Subject: Low carrying vehicle for crates, 100 a year

We run the internal transport in several assembly plants. We own the vehicles, drive them two shifts a day and pay for every repair. We need a low automated guided vehicle that carries crates on a flat deck between stations.

The floor already has 30 mm magnetic tape, with 13.56 MHz tags on its centre line. The vehicle must follow the tape both ways at 1 m/s and turn on the spot inside a clear circle of 1.8 m. It carries 100 kg in stacked 600 x 400 mm crates, set down by hand and up to 100 mm off centre in any direction. Pickers lift by hand, so the deck may be 300 mm high at most. Our aisles allow 1000 mm of length and 600 mm of width.

Floors slope up to 2 %, are mopped wet, and can differ by 5 mm from one wheel to the other. Keep 12 mm free under the body. People walk the same aisles. The vehicle must slow and stop for what is in its way, in both directions, and stop when touched at docking speed. It has to park within 200 mm of an end wall.

It should run 6 hours on a charge, from a 24 V system. Two fitters must be able to lift it, so 60 kg at most. A dead vehicle must be pushed clear by hand. Worn wheels and batteries are changed on site with hand tools, and knocked bodywork should be repairable.

We expect to pay about 5,500 euros each. Use your usual circle of moulders, foundries, extruders, machine shops, sheet-metal and tube shops, joiners, electronics assemblers and trade catalogues.

The designer's answer:

**What the brief turns into**

I design for 151 kg gross: 100 kg of crates and up to 51 kg of vehicle, against a mass budget of 45 kg.

- Driving: 0.3 m/s² on a 2 % slope with 2 % rolling resistance takes 151 x (0.3 + 0.2 + 0.2) = about 105 N. On 150 mm wheels that is 3.9 N m each.
- Speed: 1 m/s is 127 rpm.
- Energy: I estimate a mean of 75 W without scanners, so 6 h takes 450 Wh.
- Off-centre crates and a 5 mm floor difference must not lift a driving wheel.

**Layout choices**

| Choice | Taken | Rejected, and why |
|---|---|---|
| Wheels | Two drive wheels near the nose, two castors behind | Drive axle in the middle with four castors. It sweeps a radius of 488 mm instead of 671, but its 160 mm drive bay splits the space for battery and electrics, and six wheels need springs that suit both 0 and 100 kg. The 1.8 m circle doesn't ask for it |
| Uneven floor | Both drives on one rocking beam | Drives fixed to the chassis: four rigid contacts, so a 5 mm difference can lift a drive wheel |
| Motors | Above the axle, on flat hollow-shaft gearheads | Motors in line with the axle: a 90 mm motor would fill z 30 to 120 and cut through the beam's web |
| Frame | Welded sheet | Bolted 40 mm profiles: they leave 420 mm between them, and the electronics tray is 436 wide |
| Shells | Folded and rolled steel | Moulded plastic: tools for two shapes, written off over 100 of each a year. A cracked shell is scrap, while steel can be beaten out and repainted |
| Obstacle sensing | Ultrasonic sensors and contact edges | A safety laser scanner at each end would take a large part of 5,500 euros; still needed, see the weak spots |

**Wheels that stay on the floor**

The chassis stands on both castors and on the beam's pivot. The beam rocks 1.6° each way, so one drive wheel can stand 13 mm above the other (460 x sin 1.6°).

The pivot is a 12 mm C45 pin in two plastic bushes. Payload and body together put at most about 700 N on each end, 11.5 mm from the middle of its boss: 700 x 11.5 / 168 = 48 MPa.

Two rubber buffers of 40 N/mm, 180 mm from the pivot and squeezed by 0.5 mm, level the beam. At 1.6° one is squeezed 5.5 mm and gives 40 N m. A drive plate's foot then meets the pan.

The worst castor case is a full load 100 mm back and 100 mm aside, running astern. The near castor gets about 700 N of payload and 100 N of body. I buy 100 kg castors.

**Drive, wheel by wheel**

| | Needed | Given |
|---|---|---|
| Torque | 3.9 N m | 0.318 x 20 x 0.9 = 5.7 N m rated, 11.4 peak |
| Speed | 127 rpm | 150 rpm |
| Parking on 2 %, both wheels | 30 N | brakes, 0.5 x 20 / 0.075 = 133 N each |
| Shaft bending at 1000 N wheel load and 300 N sideways at the tread | | (1000 x 28 + 300 x 75) / 785 = 64 MPa, or 128 with a notch factor of 2; C45 stands about 250 in alternating bending |
| Outer bearing at the same loads | (1000 x 66 + 300 x 75) / 38 = 2.3 kN | 6004, about 5 kN static; 9.9 dynamic gives 80 million turns, about 10,000 h |

The shaft has its own two bearings, so the gearhead takes only torque. One screw and a washer hold the wheel, which comes off through the arch without opening the drive. The same gearmotor fits both sides, so one spare serves either once its brake is turned by 90°.

Each brake has a release lever. One pull knob in the left wall draws both through a cable, with no power needed.

**Stopping for people**

At each end, two narrow-beam sensors slow the vehicle at 2000 mm and stop it at 950. Two wide-beam sensors cover the corners and stop it at 620. With 0.1 s delay and 1 m/s² it stops from 1 m/s in 100 + 500 = 600 mm. The narrow beams allow that; the wide ones, counted from the bumper, leave only about 580, which the scanners must make good.

Near stations it creeps at 0.1 m/s with the range cut to 180 mm. A bought safety edge is the last stage: 3 mm to switch, 4 in 0.04 s and 5 to brake make 12 of its 14.5 mm of hollow.

Edges and stop buttons drop the contactor, brakes and motor enables through relay contacts, not through the controller.

**Pieces at 100 a year**

No piece justifies a press tool, so laser, brake and lathe make nearly everything.

| Pieces | Material | Process, and what it asks |
|---|---|---|
| Pan, walls, bulkheads, beams, top plate, shell sills | S235, 2 and 3 mm | Laser, with folds where needed; tabs locate the bulkheads and castor beams |
| Drive plates | S235, 6 mm | Laser, then bored and tapped: gearhead and bearing housing share one 50 mm bore |
| Shell walls and tops, console panel | DC01, 1.5 mm | Laser, fold, roll; shell joints welded and ground flush |
| Guards, splash wall, battery tray | DC01, 1 mm | Laser, fold |
| Wheel cores | Cast iron | Sand cast with 3° draft, turned, broached |
| Treads | Polyurethane rubber | Cast round the core, locked in two grooves |
| Shafts, pivot pin | C45 | Turned and milled; bearing seats ground |
| Bearing housings, spacers, washers | 11SMnPb30 | Turned |
| Posts, shell pins, pivot tubes | S235 | Turned from bar, welded in |
| Deck | Plywood, 12 mm | Routed; separate side strips, flush with its top |
| Reader sheet | Polycarbonate, 1 mm | Routed, glued to the pan |
| Electronics tray, sensor bridges | Aluminium 5052 | Laser, with folds on the tray; the bridge leaves the tape's field alone |

Bought: gearmotors, castors, drivers, battery, switchgear, sensors, controls and safety edges.

**Keeping mop water and cables apart**

Battery and electrics stand between two bulkheads without windows. A splash wall closes the castor arches, and a guard roofs each drive wheel. Except at two stud lugs, the pan's steel keeps 20 mm away from the tag reader, and splashes from below would get in through that opening. A polycarbonate sheet, glued down all round under the reader, closes it. Power cables run along the left wall and signals along the right, through grommets. The motor leads cross 50 mm from the centre line, where a 1.6° rock moves them only about 5 mm.

**Assembly and repair**

The chassis is welded, reamed for the pivot and coated. The reader sheet is glued in first, since the pivot's nut will stand over its edge. The drive beam drops in and takes its pin; then come guards, gearmotors, bearing cartridges and wheels. Castors, wired shells, electronics tray and battery follow, then top plate and deck.

Six screws lift the deck and bring battery, fuses and boards within reach. Eight more free the top plate, so that the 436 mm electronics tray can be lifted out. Each shell stands on two pins and comes off once four screws are out and its leads disconnected.

**Check against the brief**

| Target | Verdict |
|---|---|
| 1000 x 600 mm, deck to 300 | Met: 888 x 540, 262 high |
| 100 kg, 100 mm off centre | Castors, shafts and bearings met by calculation, the drive plates' welds not. With the load aside, and more so ahead and aside, the far castor can unload and the deck leans up to 1.6°, until a drive plate's foot meets the pan; to be tested |
| 600 x 400 crates | Met when centred, with 13 mm over at each end of the 574 mm deck. More than 55 mm aside, a crate also stands on a side strip, which lies flush so that the crate stays level on the deck. Only partly met ahead or back: 100 mm off, a crate overhangs that end's stop button. The buttons must move to the shells' rounded corners, facing out, where no wall catches them; a flat seat for them there has to be worked out |
| 1 m/s, 2 % slope | Met: 150 rpm and 5.7 N m available |
| Tape and tags, both ways | Guide sensor at each end, reader on the centre line; to be tested |
| 1.8 m circle | Met: 1.6 m with the creep range included |
| 5 mm floor difference | Met, even if both pairs of wheels differ by 5 mm in opposite senses: that asks for 5/460 + 5/320 rad = 1.5°, and the beam rocks 1.6°. With 1° it would reach its stop. At 1.5° only 0.3 mm remains under a drive plate's foot, so the welding jig must set that gap. The buffers are soft for the same reason: they take 40 x 5.3 x 180 / 460 = about 83 N off one drive wheel, where 120 N/mm would take about 250, more than it may carry with the load set back |
| 12 mm underneath | Missed with the body tipped at the foot of a slope, else met: 22 mm level, 13 with the body tipped 1.6° over one castor. A shell's front corner then lies 305 mm aside of the line from castor to pivot and sinks 305 x sin 1.6° = 8.5 mm; rims at 20 mm would leave under 12. The safety edges start at 25 mm, on an even floor high enough for 540 mm ones too: their corner would sink (270 + 255 x 160 / 380) x sin 1.6° = 10.5 mm and keep 14. Where a 2 % slope begins, both lose 3 to 5 mm more, down to about 10: body and edges must rise by 3 mm, plus tread wear |
| Park within 200 mm | Met: about 140 mm |
| 24 V, 6 h | Not shown yet, with scanners counted: two at about 5 W each make 85 W, and the 24 Ah battery gives 614 Wh x 0.9 / 85 W = 6.5 h. With 20 Ah it would be 5.4 h. Those 8 % to spare rest on my estimated 75 W and a new pack: the mean power must be measured and the pack sized to it. Two shifts aren't shown either: a charge at 5 A takes 24 / 5 = 4.8 h, so I need your breaks to choose between spare packs and faster charging |
| 60 kg | Met on the 45 kg budget, and still at 51; to be weighed |
| Wet floors, pushing clear, changes on site | Provided for, except that the boards in the shells are open to splashes from below and must be coated. Pushing takes 151 x 0.4 = 60 N plus the gearheads' drag; to be tested |
| Slow and stop, both ways | Provided only once the scanners are in; to be tested, with the limits below |
| Stop on touch when docking | Met on the safety edges on a dry floor: 12 of 14.5 mm. If a wet floor allows only 0.5 m/s², braking takes 10 and the sum is 17: the edges must then be deeper or docking slower. Missed elsewhere: a touch outside their 406 mm of width, or more than 55 mm above the floor, isn't felt. Contact edges must span all 540 mm in two rows, one low and one high, with sensors and scanner looking out between them |
| 5,500 euros | Not costed. Sheet-steel shells and shared drives serve it; the scanners strain it |

Weak spots:

- The sensors are ordinary ones, not safety-rated. They can miss something lower than their beams, or a person who steps in within 600 mm. Either is then struck at speed, and the edge is too shallow for that. Each end must get a safety-rated laser scanner, set low, with a stop field longer than the stopping distance and wide enough to see people step in. At creep the field must shrink, so that the vehicle can still park and turn. A risk assessment to ISO 3691-4 must cover the rest before release.
- Braking astern with the full load about 135 mm back, beyond your 100, I estimate 164 N of tyre grip against the 151 N that the ramp needs. On a wet floor that margin may go, and a 2 % downslope, which asks for 30 N more, uses it up. Astern the ramp must be halved, to 76 + 30 = 106 N and 100 + 1000 = 1100 mm. That is beyond the narrow beams' 950, so the rear scanner must stop it from farther out; wet grip is to be tested.
- The welds of the drive plates carry an estimated 150 MPa at full load. Fillet welds stand only about 36 to 80 at two million load changes, so gussets or longer welds must bring it down, with a fatigue sum before any test.

The model that follows doesn't have the scanners, the full-width edges, the moved stop buttons, the halved ramp, the stronger welds, the raised body or the coated boards. Next:

1. Strengthen the drive plates' welds, redraw both ends for people's safety and prove the braking wet: no release before that.
2. Cost the whole, also before release.

design.py (build123d, millimetres) builds the pieces and their assembly, and ends with product, the parts list, where each made piece names the folder of its shop programs. Its other words: bodies: what moves as one, the first standing still; joins: how the copies of a body hold; joints: a tree, each at 0 in the pose drawn; stops: copies that meet at the end of a range; couples: gears, screws, belts and cables; rolls: how it runs on the floor; cables: drawn only; order: each copy with the way it comes from, and how far; show: about six seconds of the product at work; along: threaded on before the wire is fixed; bends: pressed aside as the other moves; carries: the load of its use; yearly: how many are made in a year; spec: the ratings, loads, sizes and flows of such a product; drives: what moves each axis; tools: tool points with their payload. Part 1 of 3:

FILE: design.py
"""Low-profile carrying AGV: follows magnetic tape both ways, turns on the spot, carries 100 kg on a plywood deck."""
import math

from build123d import *


# ---- Body: x forward, y to the left, z up from the floor
LENGTH, WIDTH, HEIGHT = 800, 500, 250
CLEARANCE = 22  # under the walls
SHOULDER = 226  # top of side walls and shells
END = 271.5  # outer faces of the end bulkheads
SEAM = 1  # between a shell and the side walls
WALL, PLATE, SKIN = 2, 6, 1.5  # chassis sheet, heavy plate, shell sheet
EDGE_BREAK = 0.3  # on the cut edges that a hand meets, brushed on after the laser
TIP, SIDE = LENGTH / 2, WIDTH / 2
INSIDE = SIDE - WALL
RIGHT_LEFT = (-1, 1)
FRONT_REAR = (1, -1)
CLEAR = {3: 3.4, 4: 4.5, 5: 5.5, 6: 6.6, 8: 9}  # ISO 273 clearance holes
PITCH = {3: 0.5, 4: 0.7, 5: 0.8, 6: 1, 8: 1.25, 10: 1.5}
TAP_BEYOND = 4  # a blind hole is drilled so far past its thread
CLINCH = {3: (4.2, 6.3, 1.5), 4: (5.4, 7.9, 2), 5: (6.4, 8.7, 2), 6: (8.7, 11, 4)}  # clinch nuts: hole, body, height

# ---- Drive wheels; lengths along the axle count outward from the drive plate
AXLE_X, WHEEL_D, TREAD_W, TREAD_EDGE = 195, 150, 40, 4
AXLE_Z = WHEEL_D / 2
ARCH_R, ARCH_TIP_Z = 82, 112
DRIVE_Y = 156  # outer face of a drive plate
WHEEL_AT = SIDE - TREAD_W / 2 - DRIVE_Y
CORE_D, RIM_D, WEB_T, HUB_D, HUB_IN, HUB_OUT = 126, 114, 6, 44, 15, 17
DRAFT, CAST_R = 3, 4
RIM_CHAMFER, HUB_CHAMFER = 0.5, 1  # the rim's is turned, the hub's cast
LOCK_AT, LOCK_W, LOCK_DEEP = 9, 4, 1.5  # grooves that lock the tread
SHAFT_D, COLLAR_D, SHAFT_IN = 20, 25, -48
SEAT_D, SLIP_D = SHAFT_D + 0.01, SHAFT_D - 0.03  # k6 in the bearings, f7 in the hubs
BEARING_D, BEARING_RING, BEARING_W, BEARING_AT = 42, 27, 12, (2, 40)  # ISO 15 size 6004
BEARINGS_END = BEARING_AT[1] + BEARING_W
SPACER_D, SPACER_BORE, SPACER_L = 26, SHAFT_D + 0.25, WHEEL_AT - HUB_IN - BEARINGS_END
SHAFT_OUT, SHAFT_TAP = WHEEL_AT + HUB_OUT - 1, 16
END_WASHER_D, END_WASHER_T, RING_CHAMFER = 25, 3, 0.5
KEY_W, KEY_L, KEY_SUNK, KEY_HUB, KEY_AT = 6, 25, 3.5, 2.8, (-30, WHEEL_AT)  # DIN 6885 A
SHAFT_CLIP = (19, 1.2, 2.6, 4, 2, 3.6)  # DIN 471: groove, thickness, width, lug, plier hole, gap
BORE_CLIP = (44.5, 1.75, 4.1, 5.9, 2.5, 7.1)  # DIN 472
SPIGOT_D, SPIGOT_L, LIP_D = 50, 2.5, 36
FLANGE_D, FLANGE_T, HOUSING_D, HOUSING_L, HOUSING_PCD = 76, 7, 50, 57, 64  # the flange's screws end 1 short of the gearhead
GEAR_W, GEAR_L, GEAR_PCD, GEAR_TAP = 90, 51, 104, 18  # 90 mm gearhead frame
LAY_OFF, MOTOR_OFF, LAY_RATIO, MOTOR_RATIO = 47, 80, 4, 5  # 20:1 in two stages
MOTOR_L, BRAKE_L, BRAKE_D = 57, 29, 60
MOTOR_AT = -PLATE - GEAR_L
BRAKE_AT = MOTOR_AT - MOTOR_L
MOTOR_PLUG = (0, MOTOR_OFF + GEAR_W / 2 + 2, BRAKE_AT + 12)
BRAKE_PLUG = (0, -BRAKE_D / 2 - 6, BRAKE_AT - 14)  # from the motor's axis
LEVER_PIVOT, LEVER_EYE, LEVER_W, LEVER_T, LEVER_PIN = -24, 70, 12, 3, 3  # hand release across each brake's back
LEVER_AT, LEVER_LEAN, LEVER_DEG = BRAKE_AT - BRAKE_L - LEVER_T, 45, 4  # both lean forward, so that their cable passes the gearhead
RELEASE_AT, RELEASE_D, RELEASE_L, RELEASE_OUT = (AXLE_X, 182), 12, 30, 18  # its knob, in the left wall under the deck's overhang
RELEASE_STROKE = round(2 * (LEVER_EYE - LEVER_PIVOT) * math.radians(LEVER_DEG))

# ---- Castors, each under a short beam between the two rear bulkheads
BEAM_X, CASTOR_Y, BEAM_BAY = -220, 160, 99
BEAM_W, BEAM_H, BEAM_T, BEAM_TAB = 96, 20, 3, 40
CASTOR_D, CASTOR_W, CASTOR_H, CASTOR_TRAIL = 75, 30, 100, 30
CASTOR_PLATE, CASTOR_HOLES, CASTOR_T = (77, 67), (61.5, 51.5), 2.5
CASTOR_HUB, CASTOR_AXLE, CASTOR_RACE, CASTOR_RACE_H = 36, 8, 50, 9
SWING_R, SWING_W, SWING_H = 75, 140, 90  # room to swivel, in the pan and the bulkheads
SPLASH_X, SPLASH_H, SPLASH_T = -143.5, 69, 1  # a wall between the castors and the battery

# ---- Chassis
PAN_T, FLOOR = 3, 25
TONGUE_X, TONGUE_Y, TONGUE_ROOT = 395, 125, 280  # the pan reaches under both shells
WELL_Y, WELL_Z = 203, 154
DRIVE_WALL_X = 107.5
BULKHEAD_X = {"front": END - WALL, "drive": DRIVE_WALL_X, "beam": BEAM_X + BEAM_BAY / 2, "rear": -END}
DRIVE_BAY = BULKHEAD_X["front"] - DRIVE_WALL_X - WALL
DRIVE_PLATE_X, DRIVE_PLATE_TOP = BULKHEAD_X["front"] - DRIVE_BAY / 2, 180
TAB_W, TAB_PITCH, TAB_PLAY = 20, 90, 0.2
LEDGE_W, LEDGE_SCREW_Y, LEDGE_SCREW_X = 28, 237, (-230, -75, 75, 230)
LID_Y = 226
LID_PLAY = 1  # at each end of the top plate's legs and feet, which drop in between the shells' lips
GUARD_T, GUARD_W, GUARD_Z, GUARD_SCREW_Z, GUARD_PITCH = 1, 87, 157, 170, 126
GROMMET_D, GROMMET_BORE, GROMMET_FLANGE, GROMMET_LIP = 25, 19, 31, 2
TIE_D, TIE_BESIDE = 5, 22  # a push-in tie grips the cables at each grommet
MOTOR_WAY_Y, MOTOR_WAY_Z, WALL_WAY_Y, WALL_WAY_Z, TAIL_WAY_Z, TRUNK_Z = 50, 222, 196, 196, 137, 86
GROMMETS = {"front": [(0, TRUNK_Z)], "drive": [(k * MOTOR_WAY_Y, MOTOR_WAY_Z) for k in (-1, 0, 1)],
            "beam": [(s * WALL_WAY_Y, WALL_WAY_Z) for s in RIGHT_LEFT], "rear": [(s * WALL_WAY_Y, WALL_WAY_Z) for s in RIGHT_LEFT]}
WINDOWS = {"front": [(0, 168, 340, 96), *[(s * 95, 72, 80, 44) for s in RIGHT_LEFT]], "rear": [(0, 178, 320, 76), (0, 80, 130, 70)],  # y, z, width, height
           "drive": [], "beam": []}  # these two shut battery and electrics off from the wheels
WINDOW_R = 12
LID_WINDOWS, LID_WINDOW_W = [(BEAM_X + 6, 56, 24), (-30, 250, 24), (182, 120, 40)], 380  # x, length, corner; with the deck off, battery, fuses, boards and gearmotors are in reach

# ---- Drive beam: both wheel drives stand on it, and it rocks about x, so that they share their load evenly
DRIVE_BEAM_L, DRIVE_BEAM_W, ROCK_DEG = 394, DRIVE_BAY - 5, 1.6  # one wheel may stand 13 above the other
BUFFER_X, BUFFER_Y, BUFFER_D, BUFFER_H, BUFFER_PLATE, BUFFER_STUD, BUFFER_SQUEEZE = 133, 180, 30, 40, 2, 20, 0.5
WEB_Z = FLOOR + BUFFER_H - BUFFER_SQUEEZE  # underside of its web
FLANGE_FOOT = FLOOR + 6
PLATE_FOOT = FLOOR + math.ceil(10 * DRIVE_Y * math.radians(ROCK_DEG)) / 10  # a drive plate meets the pan at the end of the range
NECK_W, NECK_STEP, GEAR_ROOM = GEAR_W + 6, 1.5, 8  # a drive plate's neck stops on a step in the web; its gearhead needs room to come off the spigot
WEB_WINDOW, WEB_WINDOW_Y = (96, 56), 46
PLATE_HEAD, PLATE_WINDOW, PLATE_WINDOW_Z = 20, (66, 34), 145
PIVOT_Z, PIN_D, PIN_PLAY, PIN_HEAD, PIN_HEAD_H, PIN_FLATS, BOSS_D = 45, 12, 0.04, 20, 6, 17, 38
PIN_GRIP, PIN_THREAD, PIN_WASHER = DRIVE_BAY + 2 * (WALL + PLATE), 8, (16, 8.4, 1.6)
PIN_SHOULDER, PIN_L = PIN_GRIP + 0.5, PIN_GRIP + 14  # the nut is tightened on the shoulder, and leaves the beam its end play
KEEPER_AT = 13  # a screw's head beside one flat keeps the pin from turning
BUSH_D, BUSH_L, BUSH_FLANGE, BUSH_T = 14, 12, 20, 1
TUBE_D, TUBE_L, TUBE_CHAMFER, TUBE_END = 20, 16, 0.4, DRIVE_BAY / 2 - BUSH_T - 0.5  # one tube in each flange

# ---- Deck
DECK_X, DECK_L, DECK_W, DECK_T, DECK_SINK = 5, 574, 510, 12, 14
EDGING_T, EDGING_H = 15, 57
DECK_SCREWS = [(x, y) for x in (-150, 0, 150) for y in (-208, 208)]
EDGING_SCREWS, WOOD_SCREW_D, WOOD_SCREW_L = (-220, -75, 75, 220), 3.5, 35
WOOD_CLEAR, WOOD_PILOT, WOOD_PILOT_L = 4, 2.5, WOOD_SCREW_L - EDGING_T

# ---- Shells; on the console, s runs down the slope from the brow
CORNER_R, BROW_X, NOSE_SLOPE, TAIL_SLOPE = 100, 290, 31, 16
CORNER_X, CORNER_Y = TIP - CORNER_R, SIDE - CORNER_R
LIP_TOP, SHELL_SCREW_Y, SHELL_SCREW_Z = 242, (-195, -65, 65, 195), 235  # a shell's lip is screwed on from outside
SILL_L, SILL_W, SILL_T = 296, 28, 3  # it backs the bumper and stands on two pins
PEG_X, PEG_Y, PEG_D, PEG_H, PEG_PLAY = TIP - SKIN - SILL_W / 2, 105, 10, 6.5, 0.5  # so low that a shell lifts off under the deck
SENSOR_Y, CORNER_SENSOR_Y, SENSOR_Z, SENSOR_D, SENSOR_L, SHORT_BARREL = 62, 125, 130, 18, 50, 28  # M18 x 1 barrels
CHARGE_AT, SOUNDER_AT = (0, 165), (0, SENSOR_Z)  # in the tail's wall
TAIL_STOP_AT, MAIN_SWITCH_AT = (62, -135), (62, 60)  # on the tail's top, where nothing runs into them
PANEL_S, PANEL_L, PANEL_W, PANEL_RIM = 64, 115, 308, 6.5
WINDOW_L, WINDOW_W = 88, 299  # under the panel
SCREEN_L, SCREEN_W, SCREEN_H, SCREEN_DEEP, SCREEN_CUT, GLASS = 88, 138, 3.5, 33, (80, 132), (54, 95)
BARREL_D, BARREL_HOLE, BARREL_L, CONTACTS_DEEP = 22, 22.3, 16, 45  # IEC 60947-5-1 panel hole
STOP_AT, POWER_AT, KEY_SWITCH_AT, MODE_AT = (78, -131), (34, -134), (91, 174), (47, 185)
BUTTON_S, BUTTON_Y, PILOT_S, PILOT_Y, PILOT_D, PILOT_L = 57, 95, 92, 90, 8, 22
MUSHROOM_D, MUSHROOM_TOP, MUSHROOM_TRAVEL = 34, 29, 4
ROCKER_BEZEL, ROCKER_CUT, ROCKER_DEEP = (26, 35), (22, 29), 24
POCKET_S, POCKET_L, POCKET_Y, POCKET_W, POCKET_SLOPE, POCKET_DEEP = 8, 42, -204, 54, 70, 47
METER_AT, METER_CUT, METER_DEEP = 23, (36, 44), 16

# ---- Bumpers: pressure-sensitive safety edges; depths count from the rail's back
BUMPER_Z, BUMPER_H, BUMPER_W = 40, 25, 406
RUBBER_DEEP, RUBBER_WALL, RUBBER_PLAY, NOSE_R = 42, 3, 0.3, 11
CAP_L, CAP_WALL = 27, 2.2
RAIL_L, RAIL_DEEP, RAIL_BACK, RAIL_WALL, RAIL_MOUTH, GRUB_Y = BUMPER_W - 2 * CAP_WALL, 15, 4.5, 2.5, 12, 52
RAIL_FLANGE, RAIL_R, GRUB_L = 4, 0.5, 5
RAIL_STUD_Y, RAIL_STUD_L = (-135, 0, 135), 10  # M5
CONTACT_D, CHAMBER_D = 5, 8  # the contact strip lies in the rubber's tip, from cap to cap, with 14.5 of hollow behind it
CONTACT_X = RUBBER_DEEP - RUBBER_WALL - CONTACT_D / 2
SLEEVE_Y, SLEEVE_D, SLEEVE_L = 30, 7, 6  # its leads leave through the shell in a rubber sleeve

# ---- Magnetic guide sensors
TRACK_SIZE, TRACK_PITCH, TRACK_TAP, TRACK_ROOM = (22, 150, 27), 120, 12, 20  # the room before it is free of steel
BRIDGE_X = TIP - SKIN - SILL_W - TRACK_ROOM - TRACK_SIZE[0] / 2
BRIDGE_W, BRIDGE_T, BRIDGE_Y, BRIDGE_LIFT = 22, 3, 100, 25
BRIDGE_Z = FLOOR + BRIDGE_LIFT

# ---- Battery and electrics
BATTERY_X, BATTERY = -91, (90, 320, 140)
PAD, PAD_Y, PAD_SQUEEZE, CRADLE_H, CRADLE_T, CRADLE_PLAY = (40, 40, 4), 138, 1, 42, 1, 0.5
FLARE_OUT, FLARE_H = 5, 10  # the tray's walls lead the pack in
STRAP_Y, STRAP_FOOT, STRAP_STUD_Y = 170, 22, 183
BATTERY_Z = FLOOR + CRADLE_T + PAD[2] - PAD_SQUEEZE
BATTERY_TOP = BATTERY_Z + BATTERY[2]
BATTERY_PLUGS = {"plus": (33, 135), "minus": (33, 105), "charge": (-33, 135)}
PAN_WINDOWS = [(BEAM_X, 70, 130), (BATTERY_X, 64, 290), (DRIVE_PLATE_X, 120, 260)]  # x, length, width
PLUG_H = 8  # sockets on bought units
WIRE_D = 1.5  # single leads, over their insulation: the contacts of JST PH, XH and XA all take it
READER_X, READER, READER_PITCH, READER_LIFT = 30, (70, 76, 22), 90, 6
READER_ROOM, READER_LUG = 20, 16  # the pan keeps so far from its antenna, but for two lugs that carry its studs
READER_SHEET_T, READER_SHEET_LAP = 1, 8  # a plastic sheet on the pan closes that opening
TRAY_X, TRAY, TRAY_T, TRAY_LIP = 32, (144, 436), 2, 16
POST_D, POST_H, POST_PIN, POST_TAP, POST_GRID = 12, 60, 6, 12, (100, 414)
TRAY_TOP = FLOOR + POST_H + TRAY_T
DRIVER, DRIVER_Y, DRIVER_PITCH = (96, 56, 32), {-1: -46, 1: 14}, 108
DRIVER_PLUGS = {"motor": (32, 0), "can in": (6, -14), "can out": (6, 14), "plus in": (-18, 14), "plus out": (-18, -14), "minus in": (-36, 14), "minus out": (-36, -14)}
CHOPPER_Y, CHOPPER, CHOPPER_PITCH, CHOPPER_PLUGS = 150, (76, 60, 30), 92, {"plus": 10, "minus": -10}  # under the tray; the pan takes its heat
DIN_Y, DIN_L, DIN_PITCH, DIN_W, DIN_H = 131.5, 178, 130, 35, 7.5  # EN 60715 top-hat rail
DIN_UNITS = {"edge": (59.6, 22.5, 99, 114), "safety": (82.3, 22.5, 99, 114), "converter": (105, 22.5, 90, 100), "logic fuse": (125.2, 17.5, 78, 62),
             "main fuse": (142.9, 17.5, 78, 62), "charge fuse": (160.6, 17.5, 78, 62), "contactor": (192.1, 45, 77, 86)}  # y, width, length, height
END_CLAMP, END_CLAMP_PITCH = (48, 5.2, 28), 172  # one at each end of the row keeps it from sliding along the rail
DIN_NOSE = 22  # a unit's front stands so far over its terminals
BOARD_T, STANDOFF_L, BOARD_RIM = 1.6, 10, 5
BOARD_Z = TRAY_TOP - TRAY_T + STANDOFF_L
MAIN_AT, MAIN_SIZE, RELAY_AT, RELAY_SIZE = (24, -138), (80, 122), (-44, -136), (44, 90)
MAIN_PLUGS = {"power": (-22, 53), "safety": (12, 55), "edges": (12, 45), "mirror": (9, 34), "drivers": (33, 31), "front": (31, -2), "rear": (-31, -4), "pack": (32, -28),
              "reader": (34, -41), "relays": (-32, 26)}
RELAY_PLUGS = {"power": (0, 37), "control": (14, 0), "right": (0, -37), "left": (-14, 0)}
END_SIZE, END_POST_D, END_POST_TAP = (200, 56), 5, 6  # one board stands upright in each shell, over the sill; its x runs to the shell's right
END_PLUGS = {"meter": (84, 21), "power": (70, 21), "stop": (54, 21), "reset": (41, 21), "right pilot": (30, 21), "screen": (15, 21), "left pilot": (-11, 21),
             "start": (-22, 21), "key": (-37, 21), "mode": (-52, 21), "sounder": (-62, 21), "charge": (-73, 21), "trunk": (0, 0), "guide": (15, -21), "edge": (-SLEEVE_Y, -21),
             "right corner": (93, 0), "right sensor": (83, 0), "left sensor": (-83, 0), "left corner": (-93, 0)}


def sin(degrees):
    return math.sin(math.radians(degrees))


def cos(degrees):
    return math.cos(math.radians(degrees))


def tan(degrees):
    return math.tan(math.radians(degrees))


def grid(across, along):
    return [(i * across / 2, k * along / 2) for i in (-1, 1) for k in (-1, 1)]


def circle_of(diameter, start):
    return [(diameter / 2 * cos(start + 90 * k), diameter / 2 * sin(start + 90 * k)) for k in range(4)]


def board_holes(size):
    """One at each corner, and a pair in the middle of a long board."""
    across = size[1] - 2 * BOARD_RIM
    return grid(size[0] - 2 * BOARD_RIM, across) + [(0, k * across / 2) for k in (-1, 1) if size[0] > 150]


def both_ends(points):
    return [(e * x, e * y) for e in FRONT_REAR for x, y in points]


def holes(points, d):
    """Round holes in the open sketch."""
    with Locations(*points):
        Circle(d / 2, mode=Mode.SUBTRACT)


def patch(x0, x1, y0, y1, mode=Mode.ADD):
    """A rectangle in the open sketch."""
    with Locations(((x0 + x1) / 2, (y0 + y1) / 2)):
        Rectangle(abs(x1 - x0), abs(y1 - y0), mode=mode)


def block(length, width, z0, z1, mode=Mode.ADD):
    """A box about the z axis in the open part."""
    with Locations((0, 0, (z0 + z1) / 2)):
        Box(length, width, abs(z1 - z0), mode=mode)


def barrel(d, z0, z1, mode=Mode.ADD):
    """A cylinder on the z axis in the open part."""
    with Locations((0, 0, (z0 + z1) / 2)):
        Cylinder(d / 2, abs(z1 - z0), mode=mode)


def outline(points, plane, radii=()):
    """A polygon; radii holds (corner, radius) for the corners that are rounded."""
    with BuildSketch(plane) as sketch:
        with BuildLine():
            Polyline(*points, close=True)
        make_face()
        for corner, radius in radii:
            fillet(sketch.vertices().sort_by_distance((*corner, 0))[0], radius)
    return sketch.sketch


def turned(profile, radii=()):
    """Half section of a round piece, from (diameter, z) corners."""
    return outline([(d / 2, z) for d, z in profile], Plane.XZ, [((d / 2, z), r) for (d, z), r in radii])


def bent(points, t, plane):
    """Section of a bent sheet: one face runs through the points, the metal lies to its left, the inside radius is t."""
    ways = [(Vector(b) - Vector(a)).normalized() for a, b in zip(points, points[1:])]
    other, radii = [], []
    for point, before, after in zip(points, ways[:1] + ways, ways + ways[-1:]):
        mitre = (before + after) * (t / (1 + before.dot(after)))
        other.append((point[0] - mitre.Y, point[1] + mitre.X))
        turn = before.cross(after).Z
        if abs(turn) > 1e-6:
            radii += [(point, 2 * t if turn > 0 else t), (other[-1], t if turn > 0 else 2 * t)]
    return outline([*points, *other[::-1]], plane, radii)


def break_edges(sheet, t, size, where=lambda at: True):
    """Chamfers the cut edges of the open sheet part, of thickness t, whose middle lies in where. Round holes stay square; size 0 leaves it as cut."""
    normals = {}
    for face in sheet.faces():
        for edge in face.edges():
            normals.setdefault(edge, []).append(face.normal_at(edge @ 0.5))
    square = [edge for edge, ways in normals.items() if abs(ways[0].dot(ways[-1])) < 0.1]
    if size:
        chamfer([edge for edge in square if not edge.is_closed and abs(edge.length - t) > 0.01 and where(edge @ 0.5)], size)


def slope_plane(slope):
    """The top of a shell, with x down the slope."""
    return Plane((BROW_X, 0, SHOULDER), (cos(slope), 0, -sin(slope)), (sin(slope), 0, cos(slope)))


CONSOLE, TAIL = slope_plane(NOSE_SLOPE), slope_plane(TAIL_SLOPE)
FACE = Plane.YZ.offset(TIP)
PANEL_SCREWS = [(PANEL_S + s, y) for s, y in grid(PANEL_L - 2 * PANEL_RIM, PANEL_W - 2 * PANEL_RIM)]
LEDGE_SCREWS = [(x, s * LEDGE_SCREW_Y) for s in RIGHT_LEFT for x in LEDGE_SCREW_X]
SHELL_SCREWS = [(y, SHELL_SCREW_Z) for y in SHELL_SCREW_Y]
CASTOR_BOLTS = [(x, s * CASTOR_Y + y) for s in RIGHT_LEFT for y, x in grid(*CASTOR_HOLES)]
POSTS = [(TRAY_X + x, y) for x, y in grid(*POST_GRID)]
STRAP_STUDS = [(BATTERY_X, s * STRAP_STUD_Y) for s in RIGHT_LEFT]
CHOPPER_STUDS = [(TRAY_X + k * CHOPPER_PITCH / 2, CHOPPER_Y) for k in (-1, 1)]
READER_STUDS = [(READER_X, s * READER_PITCH / 2) for s in RIGHT_LEFT]
PEGS = both_ends([(PEG_X, s * PEG_Y) for s in RIGHT_LEFT])
GUIDE_STUDS = both_ends([(BRIDGE_X, s * BRIDGE_Y) for s in RIGHT_LEFT])
STUDS = {"Guide stud": (5, 40, GUIDE_STUDS), "Strap stud": (5, 12, STRAP_STUDS), "Reader stud": (4, 18, READER_STUDS),
         "Chopper stud": (4, 12, CHOPPER_STUDS)}  # pressed into the pan: thread, length, places
TRAY_NUTS = [(k * DRIVER_PITCH / 2, DRIVER_Y[s]) for s in RIGHT_LEFT for k in (-1, 1)] + [(0, DIN_Y + k * DIN_PITCH / 2) for k in (-1, 1)]
STANDOFFS = [(at[0] + x, at[1] + y) for at, size in ((MAIN_AT, MAIN_SIZE), (RELAY_AT, RELAY_SIZE)) for x, y in board_holes(size)]


# ======== Chassis ========

def make_base_pan(edge_break=EDGE_BREAK):
    with BuildPart() as pan:
        with BuildSketch():
            Rectangle(2 * END, 2 * INSIDE)
            RectangleRounded(2 * TONGUE_X, 2 * TONGUE_Y, 3)
            for s in RIGHT_LEFT:
                patch(AXLE_X - ARCH_R, END, s * WELL_Y, s * SIDE, Mode.SUBTRACT)  # wheel
                patch(s * TONGUE_ROOT, s * TIP, -TRACK_SIZE[1] / 2 - 2, TRACK_SIZE[1] / 2 + 2, Mode.SUBTRACT)  # guide sensor
            holes([(BEAM_X, s * CASTOR_Y) for s in RIGHT_LEFT], 2 * SWING_R)
            with Locations((READER_X, 0)):  # the tag reader looks through here
                RectangleRounded(READER[0] + 2 * READER_ROOM, READER[1] + 2 * READER_ROOM, WINDOW_R, mode=Mode.SUBTRACT)
            with Locations(*[(READER_X, s * (READER_PITCH + READER_ROOM) / 2) for s in RIGHT_LEFT]):
                SlotCenterToCenter(READER_ROOM, READER_LUG, rotation=90)
            for x, length, width in PAN_WINDOWS:
                with Locations((x, 0)):
                    RectangleRounded(length, width, WINDOW_R, mode=Mode.SUBTRACT)
            holes(POSTS + PEGS, POST_PIN + TAB_PLAY)
        extrude(amount=PAN_T)
        if edge_break:  # where posts and pins are plug welded
            chamfer(pan.edges().group_by(Axis.Z)[0].filter_by(lambda edge: edge.is_closed and edge.radius < POST_PIN), edge_break)
        break_edges(pan, PAN_T, edge_break, lambda at: abs(at.Y) < INSIDE - 1)  # its sides are welded to the walls
        with BuildSketch():
            with Locations(*[(x + WALL / 2, s * TAB_PITCH / 2) for x in BULKHEAD_X.values() for s in RIGHT_LEFT]):
                Rectangle(WALL + TAB_PLAY, TAB_W + TAB_PLAY)
            for d, _, points in STUDS.values():
                with Locations(*points):
                    Circle(d / 2)
        extrude(amount=PAN_T, mode=Mode.SUBTRACT)
    return pan.part


def make_right_wall(edge_break=EDGE_BREAK):
    with BuildPart() as wall:
        extrude(bent([(LEDGE_W - SIDE, SHOULDER), (-SIDE, SHOULDER), (-SIDE, CLEARANCE)], WALL, Plane.YZ), amount=END, both=True)
        with BuildSketch(Plane.XZ.offset(SIDE)):  # the arch runs out at the nose
            with Locations((AXLE_X, AXLE_Z)):
                Circle(ARCH_R)
            patch(AXLE_X - ARCH_R, AXLE_X, 0, AXLE_Z)
            patch(AXLE_X, TIP, 0, ARCH_TIP_Z)
        extrude(amount=-WALL, mode=Mode.SUBTRACT)
        break_edges(wall, WALL, edge_break)
        with Locations(*[(x, -LEDGE_SCREW_Y, SHOULDER) for x in LEDGE_SCREW_X]):
            Hole(CLINCH[6][0] / 2, WALL)
    return wall.part


def make_left_wall(edge_break=EDGE_BREAK):
    with BuildPart() as wall:
        add(make_right_wall(edge_break))
        mirror(about=Plane.XZ, mode=Mode.REPLACE)
        with Locations(Plane.XZ.offset(-INSIDE)):
            with Locations(RELEASE_AT):
                Hole(RELEASE_D / 2 + 0.15, WALL)
    return wall.part


def bulkhead(which):
    """A cross wall, lying flat: x is across the vehicle, y its height."""
    ledge = SHOULDER - WALL
    with BuildPart() as plate:
        with BuildSketch() as flat:
            patch(-INSIDE, INSIDE, FLOOR, ledge)
            chamfer(flat.vertices().group_by(Axis.Y)[-1], 2 * WALL)
            half = SIDE - LEDGE_W - 1
            patch(-half, half, ledge, HEIGHT - WALL)  # it carries the top plate
            for s in RIGHT_LEFT:
                patch((s * TAB_PITCH - TAB_W) / 2, (s * TAB_PITCH + TAB_W) / 2, FLOOR - PAN_T, FLOOR)
            for y, z, width, height in WINDOWS[which]:
                with Locations((y, z)):
                    RectangleRounded(width, height, WINDOW_R, mode=Mode.SUBTRACT)
            holes(GROMMETS[which], GROMMET_D)
            holes([(y + TIE_BESIDE, z) for y, z in GROMMETS[which]], TIE_D)
            if which in ("front", "rear"):
                holes(SHELL_SCREWS, CLINCH[5][0])
            if which == "front":
                with Locations(*[(s * SIDE, 0) for s in RIGHT_LEFT]):  # the wheels pass here
                    RectangleRounded(2 * (SIDE - WELL_Y), 2 * WELL_Z, WINDOW_R, mode=Mode.SUBTRACT)
                holes([(0, PIVOT_Z + KEEPER_AT)], CLEAR[5])
            if which in ("front", "drive"):
                holes([(0, PIVOT_Z)], PIN_D + 0.5)
            if which in ("beam", "rear"):
                with Locations(*[(s * CASTOR_Y, CASTOR_H + BEAM_T / 2) for s in RIGHT_LEFT]):
                    Rectangle(BEAM_TAB + TAB_PLAY, BEAM_T + TAB_PLAY, mode=Mode.SUBTRACT)
                with Locations(*[(s * CASTOR_Y, 0) for s in RIGHT_LEFT]):
                    RectangleRounded(SWING_W, 2 * SWING_H, 20, mode=Mode.SUBTRACT)
        extrude(amount=WALL)
    return plate.part


def make_front_bulkhead():
    return bulkhead("front")


def make_drive_bulkhead():
    return bulkhead("drive")


def make_beam_bulkhead():
    return bulkhead("beam")


def make_rear_bulkhead():
    return bulkhead("rear")


def make_castor_beam():
    """A channel from bulkhead to bulkhead, tabbed into both."""
    y = BEAM_W / 2
    with BuildPart() as beam:
        extrude(bent([(-y, BEAM_H), (-y, 0), (y, 0), (y, BEAM_H)], BEAM_T, Plane.YZ), amount=BEAM_BAY / 2, both=True)
        block(BEAM_BAY + 2 * WALL, BEAM_TAB, 0, BEAM_T)
        with Locations(*grid(*CASTOR_HOLES[::-1])):
            Hole(CLEAR[8] / 2)
    return beam.part


def make_pivot_boss():
    with BuildPart() as boss:
        barrel(BOSS_D, 0, PLATE)
        Hole(PIN_D / 2)
        with Locations((KEEPER_AT, 0)):
            Hole(5 / 2)
    return boss.part


POST_PROFILE = [(POST_PIN - 1, -PAN_T), (POST_PIN, 0.5 - PAN_T), (POST_PIN, 0), (POST_D, 0), (POST_D, POST_H - 0.5), (POST_D - 1, POST_H)]


def make_tray_post():
    with BuildPart() as post:
        revolve(turned([(0, -PAN_T), *POST_PROFILE, (0, POST_H)]), Axis.Z)
        barrel(5, POST_H - POST_TAP, POST_H, Mode.SUBTRACT)
        barrel(5 - PITCH[5], POST_H - POST_TAP - TAP_BEYOND, POST_H, Mode.SUBTRACT)
    return post.part


PEG_PROFILE = [*POST_PROFILE[:3], (PEG_D, 0), (PEG_D, SILL_T + 0.5), (PEG_D - 4, PEG_H)]


def make_shell_pin():
    with BuildPart() as pin:
        revolve(turned([(0, -PAN_T), *PEG_PROFILE, (0, PEG_H)]), Axis.Z)
    return pin.part


def make_splash_wall():
    """It roofs the castors' arches in the beam bulkhead."""
    with BuildPart() as wall:
        extrude(bent([(0, 0), (0, SPLASH_H), (BULKHEAD_X["beam"] + WALL - SPLASH_X, SPLASH_H)], SPLASH_T, Plane.XZ), amount=INSIDE - 0.5, both=True)
    return wall.part


def make_battery_tray():
    x, y = (size / 2 + CRADLE_PLAY + CRADLE_T for size in BATTERY[:2])
    with BuildPart() as tray:
        for half, plane, reach in ((x, Plane.XZ, y), (y, Plane.YZ, x)):
            side = [(half, 0), (half, CRADLE_H - FLARE_H), (half + FLARE_OUT, CRADLE_H)]
            extrude(bent([(-u, z) for u, z in side[::-1]] + side, CRADLE_T, plane), amount=reach - 3 * CRADLE_T, both=True)
    return tray.part


def make_battery_strap():
    top, tip = BATTERY_TOP + PAD[2] - PAD_SQUEEZE - FLOOR, STRAP_Y + STRAP_FOOT  # it squeezes the pads by a quarter
    leg = STRAP_Y - SKIN
    with BuildPart() as strap:
        extrude(bent([(-tip, 0), (-leg, 0), (-leg, top), (leg, top), (leg, 0), (tip, 0)], SKIN, Plane.YZ), amount=PAD[0] / 2, both=True)
        with Locations(*[(0, s * STRAP_STUD_Y) for s in RIGHT_LEFT]):
            Hole(CLEAR[5] / 2)
    return strap.part


def make_battery_pad():
    with BuildPart() as pad:
        with BuildSketch():
            RectangleRounded(PAD[0], PAD[1], 3)
        extrude(amount=PAD[2])
    return pad.part


def make_wheel_guard():
    with BuildPart() as guard:
        extrude(bent([(0, DRIVE_PLATE_TOP - GUARD_Z), (0, 0), (GUARD_W, 0)], GUARD_T, Plane.YZ), amount=DRIVE_BAY / 2 - 5, both=True)
        with BuildSketch(Plane.XZ):
            with Locations(*[(k * GUARD_PITCH / 2, GUARD_SCREW_Z - GUARD_Z) for k in (-1, 1)]):
                Circle(CLINCH[4][0] / 2)
        extrude(amount=-GUARD_T, mode=Mode.SUBTRACT)
    return guard.part


def make_top_plate():
    """A shallow hat; its feet lie on the side walls at z = 0, its four cross strips on the bulkheads."""
    top, leg = HEIGHT - SHOULDER, LID_Y - WALL
    with BuildPart() as lid:
        hat = [(-INSIDE, 0), (-leg, 0), (-leg, top - WALL), (leg, top - WALL), (leg, 0), (INSIDE, 0)]
        extrude(bent(hat, WALL, Plane.YZ), amount=END, both=True)
        with BuildSketch(Plane.XY.offset(top)):
            for x, length, corner in LID_WINDOWS:
                with Locations((x, 0)):
                    RectangleRounded(length, LID_WINDOW_W, corner)
        extrude(amount=-WALL, mode=Mode.SUBTRACT)
        with BuildSketch():
            with Locations(*grid(2 * END, WIDTH)):
                Rectangle(2 * LID_PLAY, 2 * (SIDE - leg + 2 * WALL))
        extrude(amount=top, mode=Mode.SUBTRACT)
        with Locations(*LEDGE_SCREWS):
            Hole(CLEAR[6] / 2)
        with Locations(*DECK_SCREWS):
            Hole(CLINCH[6][0] / 2)
    return lid.part


# ======== Deck ========

def make_deck_board():
    with BuildPart() as board:
        block(DECK_L, DECK_W, 0, DECK_T)
        with Locations(*[(x - DECK_X, y, DECK_T) for x, y in DECK_SCREWS]):
            CounterSinkHole(CLEAR[6] / 2, DECK_SINK / 2, counter_sink_angle=90)
        for s in RIGHT_LEFT:  # pilots for the edging's screws
            with Locations(*[Location((x, s * DECK_W / 2, DECK_T / 2), (-s * 90, 0, 0)) for x in EDGING_SCREWS]):
                Hole(WOOD_PILOT / 2, WOOD_PILOT_L)
    return board.part


def make_deck_edging():
    """Film-faced plywood, lying flat; y = 0 is the deck's middle plane."""
    top = DECK_T / 2
    with BuildPart() as strip:
        with BuildSketch():
            patch(-DECK_L / 2, DECK_L / 2, top - EDGING_H, top)
        extrude(amount=EDGING_T)
        with Locations(*[(x, 0, EDGING_T) for x in EDGING_SCREWS]):
            CounterSinkHole(WOOD_CLEAR / 2, WOOD_SCREW_D, counter_sink_angle=90)
    return strip.part


# ======== Shells: both are drawn as the nose stands ========

def shell_wall(slope, openings, edge_break):
    """One strip, rolled at both corners; its top edge follows the slope."""
    with BuildPart(mode=Mode.PRIVATE) as room:
        with BuildSketch(Plane.XY.offset(CLEARANCE)):
            RectangleRounded(LENGTH - 2 * SKIN, WIDTH - 2 * SKIN, CORNER_R - SKIN)
            patch(-TIP, END + SEAM, -SIDE, SIDE, Mode.SUBTRACT)
        extrude(amount=SHOULDER - CLEARANCE)
        split(bisect_by=slope_plane(slope), keep=Keep.BOTTOM)
    upright = [f for f in room.faces() if abs(f.normal_at().Z) < 0.01 and f.normal_at().X > -0.5]
    with BuildPart() as wall:
        for face in upright:
            thicken(face, SKIN)
        seam = lambda at: at.Z > CLEARANCE + 1 and at.X > END + SEAM + 1 and room.part.distance_to(at) < SKIN / 2  # the top is welded in here
        break_edges(wall, SKIN, edge_break, lambda at: not seam(at))
        with BuildSketch(FACE):
            with Locations(*[(s * y, SENSOR_Z) for s in RIGHT_LEFT for y in (SENSOR_Y, CORNER_SENSOR_Y)]):
                Circle(SENSOR_D / 2 + 0.15)
            for at in openings:
                with Locations(at):
                    Circle(BARREL_HOLE / 2)
            with Locations(*[(y, BUMPER_Z) for y in RAIL_STUD_Y]):
                Circle(CLEAR[5] / 2)
            with Locations((SLEEVE_Y, BUMPER_Z)):
                Circle(SLEEVE_D / 2 + 0.25)
        extrude(amount=-SKIN, mode=Mode.SUBTRACT)
    return wall.part


def make_nose_wall(edge_break=EDGE_BREAK):
    return shell_wall(NOSE_SLOPE, [], edge_break)


def make_tail_wall(edge_break=EDGE_BREAK):
    return shell_wall(TAIL_SLOPE, [CHARGE_AT, SOUNDER_AT], edge_break)


def shell_top(slope, edge_break):
    """It lies inside the wall, flush with its edge; its lip stands up against the end bulkhead."""
    radius, start = CORNER_R - SKIN, (CORNER_X - BROW_X) / cos(slope)
    with BuildPart() as top:
        brow = [(CORNER_X, SHOULDER - start * sin(slope)), (BROW_X, SHOULDER), (END + SKIN, SHOULDER), (END + SKIN, LIP_TOP)]
        extrude(bent(brow, SKIN, Plane.XZ), amount=SIDE - SKIN, both=True)
        with BuildSketch(slope_plane(slope)):
            with Locations(*[(start, s * CORNER_Y) for s in RIGHT_LEFT]):
                Ellipse(radius / cos(slope), radius)
            patch(start, start + radius / cos(slope), -CORNER_Y, CORNER_Y)
            patch(-TIP, start, -SIDE, SIDE, Mode.SUBTRACT)
        extrude(amount=-SKIN)
        break_edges(top, SKIN, edge_break, lambda at: at.Z > LIP_TOP - SKIN)  # the lip's edge; the rest is welded to the wall
        with BuildSketch(Plane.YZ.offset(END)):
            with Locations(*SHELL_SCREWS):
                Circle(CLEAR[6] / 2)  # wide, since the pins locate the shell
        extrude(amount=SKIN, mode=Mode.SUBTRACT)
    return top.part


def make_tail_top(edge_break=EDGE_BREAK):
    with BuildPart() as top:
        add(shell_top(TAIL_SLOPE, edge_break))
        with BuildSketch(TAIL):
            with Locations(TAIL_STOP_AT, MAIN_SWITCH_AT):
                Circle(BARREL_HOLE / 2)
        extrude(amount=-SKIN, mode=Mode.SUBTRACT)
    return top.part


def make_nose_top(edge_break=EDGE_BREAK):
    with BuildPart() as top:
        add(shell_top(NOSE_SLOPE, edge_break))
        with BuildSketch(CONSOLE):
            with Locations((PANEL_S, 0)):
                RectangleRounded(WINDOW_L, WINDOW_W, 2)
            with Locations((POCKET_S + POCKET_L / 2, POCKET_Y)):
                RectangleRounded(POCKET_L, POCKET_W, 1)
        extrude(amount=-SKIN, mode=Mode.SUBTRACT)
        if edge_break:
            chamfer([edge for wire in top.faces().sort_by_distance(CONSOLE.from_local_coords((POCKET_S, 0)))[0].inner_wires() for edge in wire.edges()], edge_break)
        with BuildSketch(CONSOLE):
            with Locations(MODE_AT):
                Rectangle(*ROCKER_CUT)
            with Locations(KEY_SWITCH_AT):
                Circle(BARREL_HOLE / 2)
            with Locations(*PANEL_SCREWS):
                Circle(CLINCH[3][0] / 2)
        extrude(amount=-SKIN, mode=Mode.SUBTRACT)
    return top.part


def make_console_panel(edge_break=EDGE_BREAK):
    with BuildPart() as panel:
        with BuildSketch():
            with Locations((PANEL_S, 0)):
                RectangleRounded(PANEL_L, PANEL_W, 3)
                Rectangle(*SCREEN_CUT, mode=Mode.SUBTRACT)
            with Locations(POWER_AT):
                Rectangle(*ROCKER_CUT, mode=Mode.SUBTRACT)
            holes([STOP_AT] + [(BUTTON_S, s * BUTTON_Y) for s in RIGHT_LEFT], BARREL_HOLE)
            holes([(PILOT_S, s * PILOT_Y) for s in RIGHT_LEFT], PILOT_D + 0.2)
            holes(PANEL_SCREWS, CLEAR[3])
        extrude(amount=SKIN)
        if edge_break:
            chamfer(panel.faces().sort_by(Axis.Z)[-1].outer_wire().edges(), edge_break)
    return panel.part


def make_meter_pocket():
    """Back wall, floor and two cheeks; x runs down the back wall."""
    rise, half = tan(POCKET_SLOPE - NOSE_SLOPE), POCKET_W / 2
    start, stop = 9, POCKET_DEEP - 2 * SKIN
    with BuildPart() as pocket:
        extrude(bent([(POCKET_DEEP, POCKET_DEEP * rise), (POCKET_DEEP, 0), (0, 0)], SKIN, Plane.XZ), amount=half - 2 * SKIN, both=True)
        extrude(bent([(half, stop), (half, 0), (-half, 0), (-half, stop)], SKIN, Plane.YZ.offset(start)), amount=stop - start, dir=(1, 0, 0))
        extrude(outline([(0, 0), (2 * stop, 2 * stop * rise), (0, 2 * stop)], Plane.XZ), amount=POCKET_W, both=True, mode=Mode.SUBTRACT)
        with Locations((METER_AT, 0)):
            block(*METER_CUT, -SKIN, 0, Mode.SUBTRACT)
    return pocket.part


def make_shell_sill():
    """Its front edge is welded to the shell's wall; one pin takes a hole, the other a slot."""
    with BuildPart() as sill:
        with BuildSketch() as flat:
            Rectangle(SILL_W, SILL_L)
            fillet(flat.vertices().group_by(Axis.X)[0], 6)
            holes([(0, -PEG_Y)], PEG_D + PEG_PLAY)
            with Locations((0, PEG_Y)):
                SlotCenterToCenter(3, PEG_D + PEG_PLAY, rotation=90, mode=Mode.SUBTRACT)
        extrude(amount=SILL_T)
    return sill.part


# ======== Wheel drives ========

def core_rim():
    """The core's outside, with the two grooves that lock the tread."""
    rim = [(CORE_D, -TREAD_W / 2)]
    for z in (-LOCK_AT, LOCK_AT):
        rim += [(CORE_D, z - LOCK_W / 2), (CORE_D - 2 * LOCK_DEEP, z - LOCK_W / 2), (CORE_D - 2 * LOCK_DEEP, z + LOCK_W / 2), (CORE_D, z + LOCK_W / 2)]
    return rim + [(CORE_D, TREAD_W / 2)]


def dish(side, hub, rim=TREAD_W / 2):
    """One cast hollow between rim and hub, from the rim inward."""
    lean = lambda z: 2 * (z - WEB_T / 2) * tan(DRAFT)
    return [(RIM_D + lean(rim), side * rim), (RIM_D, side * WEB_T / 2), (HUB_D, side * WEB_T / 2), (HUB_D - lean(hub), side * hub)]


def make_wheel_core():
    outer, inner = dish(1, HUB_OUT), dish(-1, HUB_IN)
    bore = [(SHAFT_D + 1, HUB_OUT), (SHAFT_D, HUB_OUT - 0.5), (SHAFT_D, 0.5 - HUB_IN), (SHAFT_D + 1, -HUB_IN)]
    with BuildPart() as core:
        revolve(turned(core_rim() + outer + bore + inner[::-1], [(p, CAST_R) for p in outer[1:3] + inner[1:3]]), Axis.Z)
        for corner, size in ((0, RIM_CHAMFER), (-1, HUB_CHAMFER)):
            chamfer([core.edges().sort_by_distance((d / 2, 0, z))[0] for d, z in (outer[corner], inner[corner])], size)
        with Locations((SHAFT_D / 2, 0)):
            Box(2 * KEY_HUB, KEY_W, TREAD_W, mode=Mode.SUBTRACT)
    return core.part


def make_tread():
    shoulders = [(WHEEL_D, TREAD_W / 2), (WHEEL_D, -TREAD_W / 2)]
    with BuildPart() as tread:
        revolve(turned(core_rim() + shoulders, [(p, TREAD_EDGE) for p in shoulders]), Axis.Z)
    return tread.part


SHAFT_GROOVE = (BEARING_AT[0] - SHAFT_CLIP[1] - 0.1, BEARING_AT[0])
SEAT_ENDS = (BEARING_AT[0], BEARINGS_END)
COLLAR_ENDS = (BEARING_AT[0] + BEARING_W, BEARING_AT[1])


def make_wheel_shaft():
    profile = [(0, SHAFT_IN), (SLIP_D - 2, SHAFT_IN), (SLIP_D, SHAFT_IN + 1), (SLIP_D, SHAFT_GROOVE[0]), (SHAFT_CLIP[0], SHAFT_GROOVE[0]),
               (SHAFT_CLIP[0], SEAT_ENDS[0]), (SEAT_D, SEAT_ENDS[0]), (SEAT_D, COLLAR_ENDS[0]), (COLLAR_D, COLLAR_ENDS[0]), (COLLAR_D, COLLAR_ENDS[1]),
               (SEAT_D, COLLAR_ENDS[1]), (SEAT_D, SEAT_ENDS[1]), (SLIP_D, SEAT_ENDS[1]), (SLIP_D, SHAFT_OUT - 1), (SLIP_D - 2, SHAFT_OUT), (0, SHAFT_OUT)]
    with BuildPart() as shaft:
        revolve(turned(profile), Axis.Z)
        barrel(8, SHAFT_OUT - SHAFT_TAP, SHAFT_OUT, Mode.SUBTRACT)
        barrel(6.8, SHAFT_OUT - SHAFT_TAP - TAP_BEYOND, SHAFT_OUT, Mode.SUBTRACT)
        with BuildSketch(Plane.YZ.offset(SHAFT_D / 2 - KEY_SUNK)):
            with Locations(*[(0, z) for z in KEY_AT]):
                SlotOverall(KEY_L, KEY_W, rotation=90)
        extrude(amount=KEY_W, mode=Mode.SUBTRACT)
    return shaft.part


HOUSING_OUTSIDE = [(SPIGOT_D - 1, -SPIGOT_L), (SPIGOT_D - 0.03, 0.5 - SPIGOT_L), (SPIGOT_D - 0.03, 0), (FLANGE_D - 1, 0), (FLANGE_D, 0.5), (FLANGE_D, FLANGE_T - 0.5),
                   (FLANGE_D - 1, FLANGE_T), (HOUSING_D, FLANGE_T), (HOUSING_D, HOUSING_L - 1), (HOUSING_D - 2, HOUSING_L)]
HOUSING_BORE = [(BEARING_D + 2, HOUSING_L), (BEARING_D, HOUSING_L - 1), (BEARING_D, BEARING_AT[0]), (LIP_D, BEARING_AT[0]), (LIP_D, -SPIGOT_L)]


def make_bearing_housing():
    with BuildPart() as housing:
        revolve(turned(HOUSING_OUTSIDE + HOUSING_BORE), Axis.Z)
        barrel(BORE_CLIP[0], BEARINGS_END, BEARINGS_END + BORE_CLIP[1] + 0.1, Mode.SUBTRACT)
        with Locations(*circle_of(HOUSING_PCD, 0)):
            Hole(CLEAR[5] / 2)
    return housing.part


def collar(outside, bore, length):
    with BuildPart() as ring:
        barrel(outside, 0, length)
        chamfer(ring.edges().group_by(Axis.Z)[-1], RING_CHAMFER)
        Hole(bore / 2)
    return ring.part


def make_wheel_spacer():
    return collar(SPACER_D, SPACER_BORE, SPACER_L)


def make_end_washer():
    return collar(END_WASHER_D, CLEAR[8], END_WASHER_T)

# ======== Drive beam: the pivot is the x axis ========

def make_drive_beam(edge_break=EDGE_BREAK):
    """A channel, open below; its web is forked round both gearheads."""
    x, top, foot, axle = DRIVE_BEAM_W / 2, WEB_Z + BEAM_T - PIVOT_Z, FLANGE_FOOT - PIVOT_Z, AXLE_X - DRIVE_PLATE_X
    with BuildPart() as beam:
        extrude(bent([(x, foot), (x, top), (-x, top), (-x, foot)], BEAM_T, Plane.XZ), amount=DRIVE_BEAM_L / 2, both=True)
        Cylinder(TUBE_D / 2 + 0.1, DRIVE_BEAM_W, rotation=(0, 90, 0), mode=Mode.SUBTRACT)
        with BuildSketch(Plane.XY.offset(top)):
            for s in RIGHT_LEFT:
                with Locations((axle, s * DRIVE_Y)):
                    RectangleRounded(NECK_W - 2 * NECK_STEP, 2 * (PLATE + GEAR_L + GEAR_ROOM), 4)
                patch(axle - (NECK_W + TAB_PLAY) / 2, axle + (NECK_W + TAB_PLAY) / 2, s * (DRIVE_Y - PLATE), s * SIDE)
                with Locations((0, s * WEB_WINDOW_Y)):
                    RectangleRounded(*WEB_WINDOW, WINDOW_R)
                with Locations((BUFFER_X - DRIVE_PLATE_X, s * BUFFER_Y)):
                    Circle(CLEAR[8] / 2)
        extrude(amount=-BEAM_T, mode=Mode.SUBTRACT)
        break_edges(beam, BEAM_T, edge_break)
    return beam.part


def make_drive_plate():
    """Its foot fills the beam and bears under the web, its head carries the guard. Gearhead and bearing housing share its H7 bore, at the origin."""
    middle, half, top = DRIVE_PLATE_X - AXLE_X, (DRIVE_BEAM_W - TAB_PLAY) / 2 - BEAM_T, DRIVE_PLATE_TOP - AXLE_Z
    with BuildPart() as plate:
        with BuildSketch() as flat:
            patch(middle - half, middle + half, PLATE_FOOT - AXLE_Z, WEB_Z - AXLE_Z)
            chamfer(flat.vertices().group_by(Axis.Y)[-1], BEAM_T)
            patch(-NECK_W / 2, NECK_W / 2, WEB_Z - AXLE_Z, top)
            with Locations((middle, top - PLATE_HEAD / 2)):
                RectangleRounded(2 * half, PLATE_HEAD, 3)
            with Locations((0, PLATE_WINDOW_Z - AXLE_Z)):
                RectangleRounded(*PLATE_WINDOW, WINDOW_R, mode=Mode.SUBTRACT)
            holes([(0, 0)], SPIGOT_D)
            holes(circle_of(GEAR_PCD, 45), CLEAR[8])
            holes(circle_of(HOUSING_PCD, 0), 5)
            holes([(middle + k * GUARD_PITCH / 2, GUARD_SCREW_Z - AXLE_Z) for k in (-1, 1)], CLEAR[4])
        extrude(amount=PLATE)
    return plate.part


def make_pivot_tube():
    with BuildPart() as tube:
        Cylinder(TUBE_D / 2, TUBE_L)
        Hole(BUSH_D / 2)
        chamfer(tube.edges().filter_by(GeomType.CIRCLE), TUBE_CHAMFER)
    return tube.part


PIN_PROFILE = [(PIN_HEAD, -PIN_HEAD_H), (PIN_HEAD, 0), (PIN_D - PIN_PLAY, 0), (PIN_D - PIN_PLAY, PIN_SHOULDER - 0.3), (PIN_D - PIN_PLAY - 0.6, PIN_SHOULDER),
               (PIN_THREAD, PIN_SHOULDER), (PIN_THREAD, PIN_L - 1), (PIN_THREAD - 2, PIN_L)]


def make_pivot_pin():
    with BuildPart() as pin:
        revolve(turned([(0, -PIN_HEAD_H), *PIN_PROFILE, (0, PIN_L)]), Axis.Z)
        block(PIN_HEAD, PIN_FLATS, -PIN_HEAD_H, PIN_L, Mode.INTERSECT)  # flats for the keeper
    return pin.part


# ======== Safety edges, sold made to length: x points away from the vehicle ========

def mirrored(half):
    return half + [(x, -z) for x, z in half[::-1]]


RAIL_SECTION = mirrored([(0, BUMPER_H / 2), (RAIL_DEEP, BUMPER_H / 2), (RAIL_DEEP, RAIL_MOUTH / 2), (RAIL_DEEP - RAIL_WALL, RAIL_MOUTH / 2),
                         (RAIL_DEEP - RAIL_WALL, BUMPER_H / 2 - RAIL_FLANGE), (RAIL_BACK, BUMPER_H / 2 - RAIL_FLANGE)])
HEEL_Z, NECK_Z, LIP_X = BUMPER_H / 2 - RAIL_FLANGE - RUBBER_PLAY, RAIL_MOUTH / 2 - RUBBER_PLAY, RAIL_DEEP - RAIL_WALL - RUBBER_PLAY
RUBBER_FOOT = mirrored([(RAIL_BACK + RUBBER_PLAY, HEEL_Z), (LIP_X, HEEL_Z), (LIP_X, NECK_Z), (RAIL_DEEP, NECK_Z)])
GRUB_X = (RAIL_BACK + RAIL_DEEP - RAIL_WALL) / 2


def make_bumper_rail():
    with BuildPart() as rail:
        extrude(outline(RAIL_SECTION, Plane.XZ, [(p, RAIL_R) for p in RAIL_SECTION]), amount=RAIL_L / 2, both=True)
        with Locations(*[Location((0, y, 0), (0, 90, 0)) for y in RAIL_STUD_Y]):
            barrel(5, -RAIL_STUD_L, 0)
        with Locations(Location((0, SLEEVE_Y, 0), (0, 90, 0))):
            barrel(SLEEVE_D + 0.5, 0, RAIL_BACK, Mode.SUBTRACT)
        with Locations(*[(GRUB_X, s * GRUB_Y, BUMPER_H / 2) for s in RIGHT_LEFT]):
            Hole(4 / 2, RAIL_FLANGE)
    return rail.part


def bumper_nose(back, grow, plane):
    """The rubber's D section from x = back, grown all round."""
    x, z = RUBBER_DEEP + grow, BUMPER_H / 2 + grow
    return outline(mirrored([(back, z), (x, z)]), plane, [((x, s * z), NOSE_R + grow) for s in (-1, 1)])


def make_bumper_rubber():
    with BuildPart() as rubber:
        extrude(bumper_nose(RAIL_DEEP, 0, Plane.XZ), amount=RAIL_L / 2, both=True)
        extrude(outline(RUBBER_FOOT, Plane.XZ), amount=RAIL_L / 2, both=True)
        extrude(bumper_nose(RAIL_DEEP + RUBBER_WALL, -RUBBER_WALL, Plane.XZ), amount=RAIL_L / 2, both=True, mode=Mode.SUBTRACT)
        with Locations(((RAIL_BACK + RAIL_DEEP + RUBBER_WALL) / 2, 0)):
            Cylinder(RAIL_MOUTH / 2 - RUBBER_WALL, RAIL_L, rotation=(90, 0, 0), mode=Mode.SUBTRACT)
        with Locations(Location((CONTACT_X, 0, 0), (90, 0, 0))):
            Cylinder(CHAMBER_D / 2, RAIL_L)
            Cylinder(CONTACT_D / 2, RAIL_L, mode=Mode.SUBTRACT)
        with Locations(Location((0, SLEEVE_Y, 0), (0, 90, 0))):
            barrel(SLEEVE_D, -SLEEVE_L, RAIL_BACK + 1)
    return rubber.part


def make_bumper_contact():
    """Two conductors, ended by 8.2 kilohms: a push anywhere along the strip shorts them."""
    with BuildPart() as strip:
        with Locations(Location((CONTACT_X, 0, 0), (90, 0, 0))):
            Cylinder(CONTACT_D / 2 - 0.05, RAIL_L)
    return strip.part


def make_bumper_cap():
    """A soft boot; rail and rubber end in it at y = 0."""
    with BuildPart() as cap:
        extrude(bumper_nose(-CAP_WALL, CAP_WALL, Plane.XZ.offset(-CAP_WALL)), amount=CAP_L, dir=(0, -1, 0))
        fillet(cap.edges().group_by(Axis.Y)[-1], 2)
        extrude(bumper_nose(0, 0, Plane.XZ), amount=CAP_L, dir=(0, -1, 0), mode=Mode.SUBTRACT)
    return cap.part


# ======== Electronics ========

def make_sensor_bridge():
    with BuildPart() as bridge:
        with BuildSketch():
            RectangleRounded(BRIDGE_W, 2 * BRIDGE_Y + BRIDGE_W, 3)
            holes([(0, s * BRIDGE_Y) for s in RIGHT_LEFT], CLEAR[5])
            with Locations(*[(0, s * TRACK_PITCH / 2) for s in RIGHT_LEFT]):  # the sensor is centred on the tape in these slots
                SlotCenterToCenter(4, CLEAR[4], rotation=90, mode=Mode.SUBTRACT)
        extrude(amount=BRIDGE_T)
    return bridge.part


def make_reader_sheet():
    """It keeps splashes out and lets the reader's field through."""
    with BuildPart() as sheet:
        with BuildSketch():
            RectangleRounded(*[size + 2 * (READER_ROOM + READER_SHEET_LAP) for size in READER[:2]], WINDOW_R)
            holes([(0, s * READER_PITCH / 2) for s in RIGHT_LEFT], CLEAR[4])
        extrude(amount=READER_SHEET_T)
    return sheet.part


def make_electronics_tray():
    x = TRAY[0] / 2
    with BuildPart() as tray:
        extrude(bent([(x, -TRAY_LIP), (x, 0), (-x, 0), (-x, -TRAY_LIP)], TRAY_T, Plane.XZ), amount=TRAY[1] / 2, both=True)
        for points, d in ((grid(*POST_GRID), CLEAR[5]), (TRAY_NUTS, CLINCH[4][0]), (STANDOFFS, CLINCH[3][0])):
            with Locations(*points):
                Hole(d / 2)
    return tray.part


def bare_board(size):
    with BuildPart() as board:
        with BuildSketch():
            Rectangle(*size)
            holes(board_holes(size), 3.2)
        extrude(amount=BOARD_T)
    return board.part


def make_main_board():
    return bare_board(MAIN_SIZE)


def make_relay_board():
    return bare_board(RELAY_SIZE)


def make_end_board():
    return bare_board(END_SIZE)


# ======== Standard parts ========

HEADS = {"ISO4762": {3: (5.5, 3), 4: (7, 4), 5: (8.5, 5), 6: (10, 6), 8: (13, 8)},  # head diameter, height
         "ISO7380": {3: (5.7, 1.65), 4: (7.6, 2.2), 5: (9.5, 2.75), 6: (10.5, 3.3), 8: (14, 4.4)},
         "ISO10642": {6: (13.4, 3.7)}}
SOCKETS = {"ISO4762": {3: 2.5, 4: 3, 5: 4, 6: 5, 8: 6}, "ISO7380": {3: 2, 4: 2.5, 5: 3, 6: 4, 8: 5}, "ISO10642": {6: 4}}


def make_screw(standard, d, length):
    head, high = HEADS[standard][d]
    crown = {"ISO4762": [(d, 0), (head, 0), (head, 0.9 * high), (0.9 * head, high), (0, high)],
             "ISO7380": [(d, 0), (head, 0), (head, 0.2 * high), (0.8 * head, 0.7 * high), (0.5 * head, high), (0, high)],
             "ISO10642": [(d, -high), (head, 0), (0, 0)]}[standard]
    with BuildPart() as screw:
        revolve(turned([(0, -length), (0.8 * d, -length), (d, 0.1 * d - length), *crown]), Axis.Z)
        with BuildSketch(Plane.XY.offset(crown[-1][1])):
            RegularPolygon(SOCKETS[standard][d] / 2, 6, major_radius=False)
        extrude(amount=-0.55 * high, mode=Mode.SUBTRACT)
    return screw.part
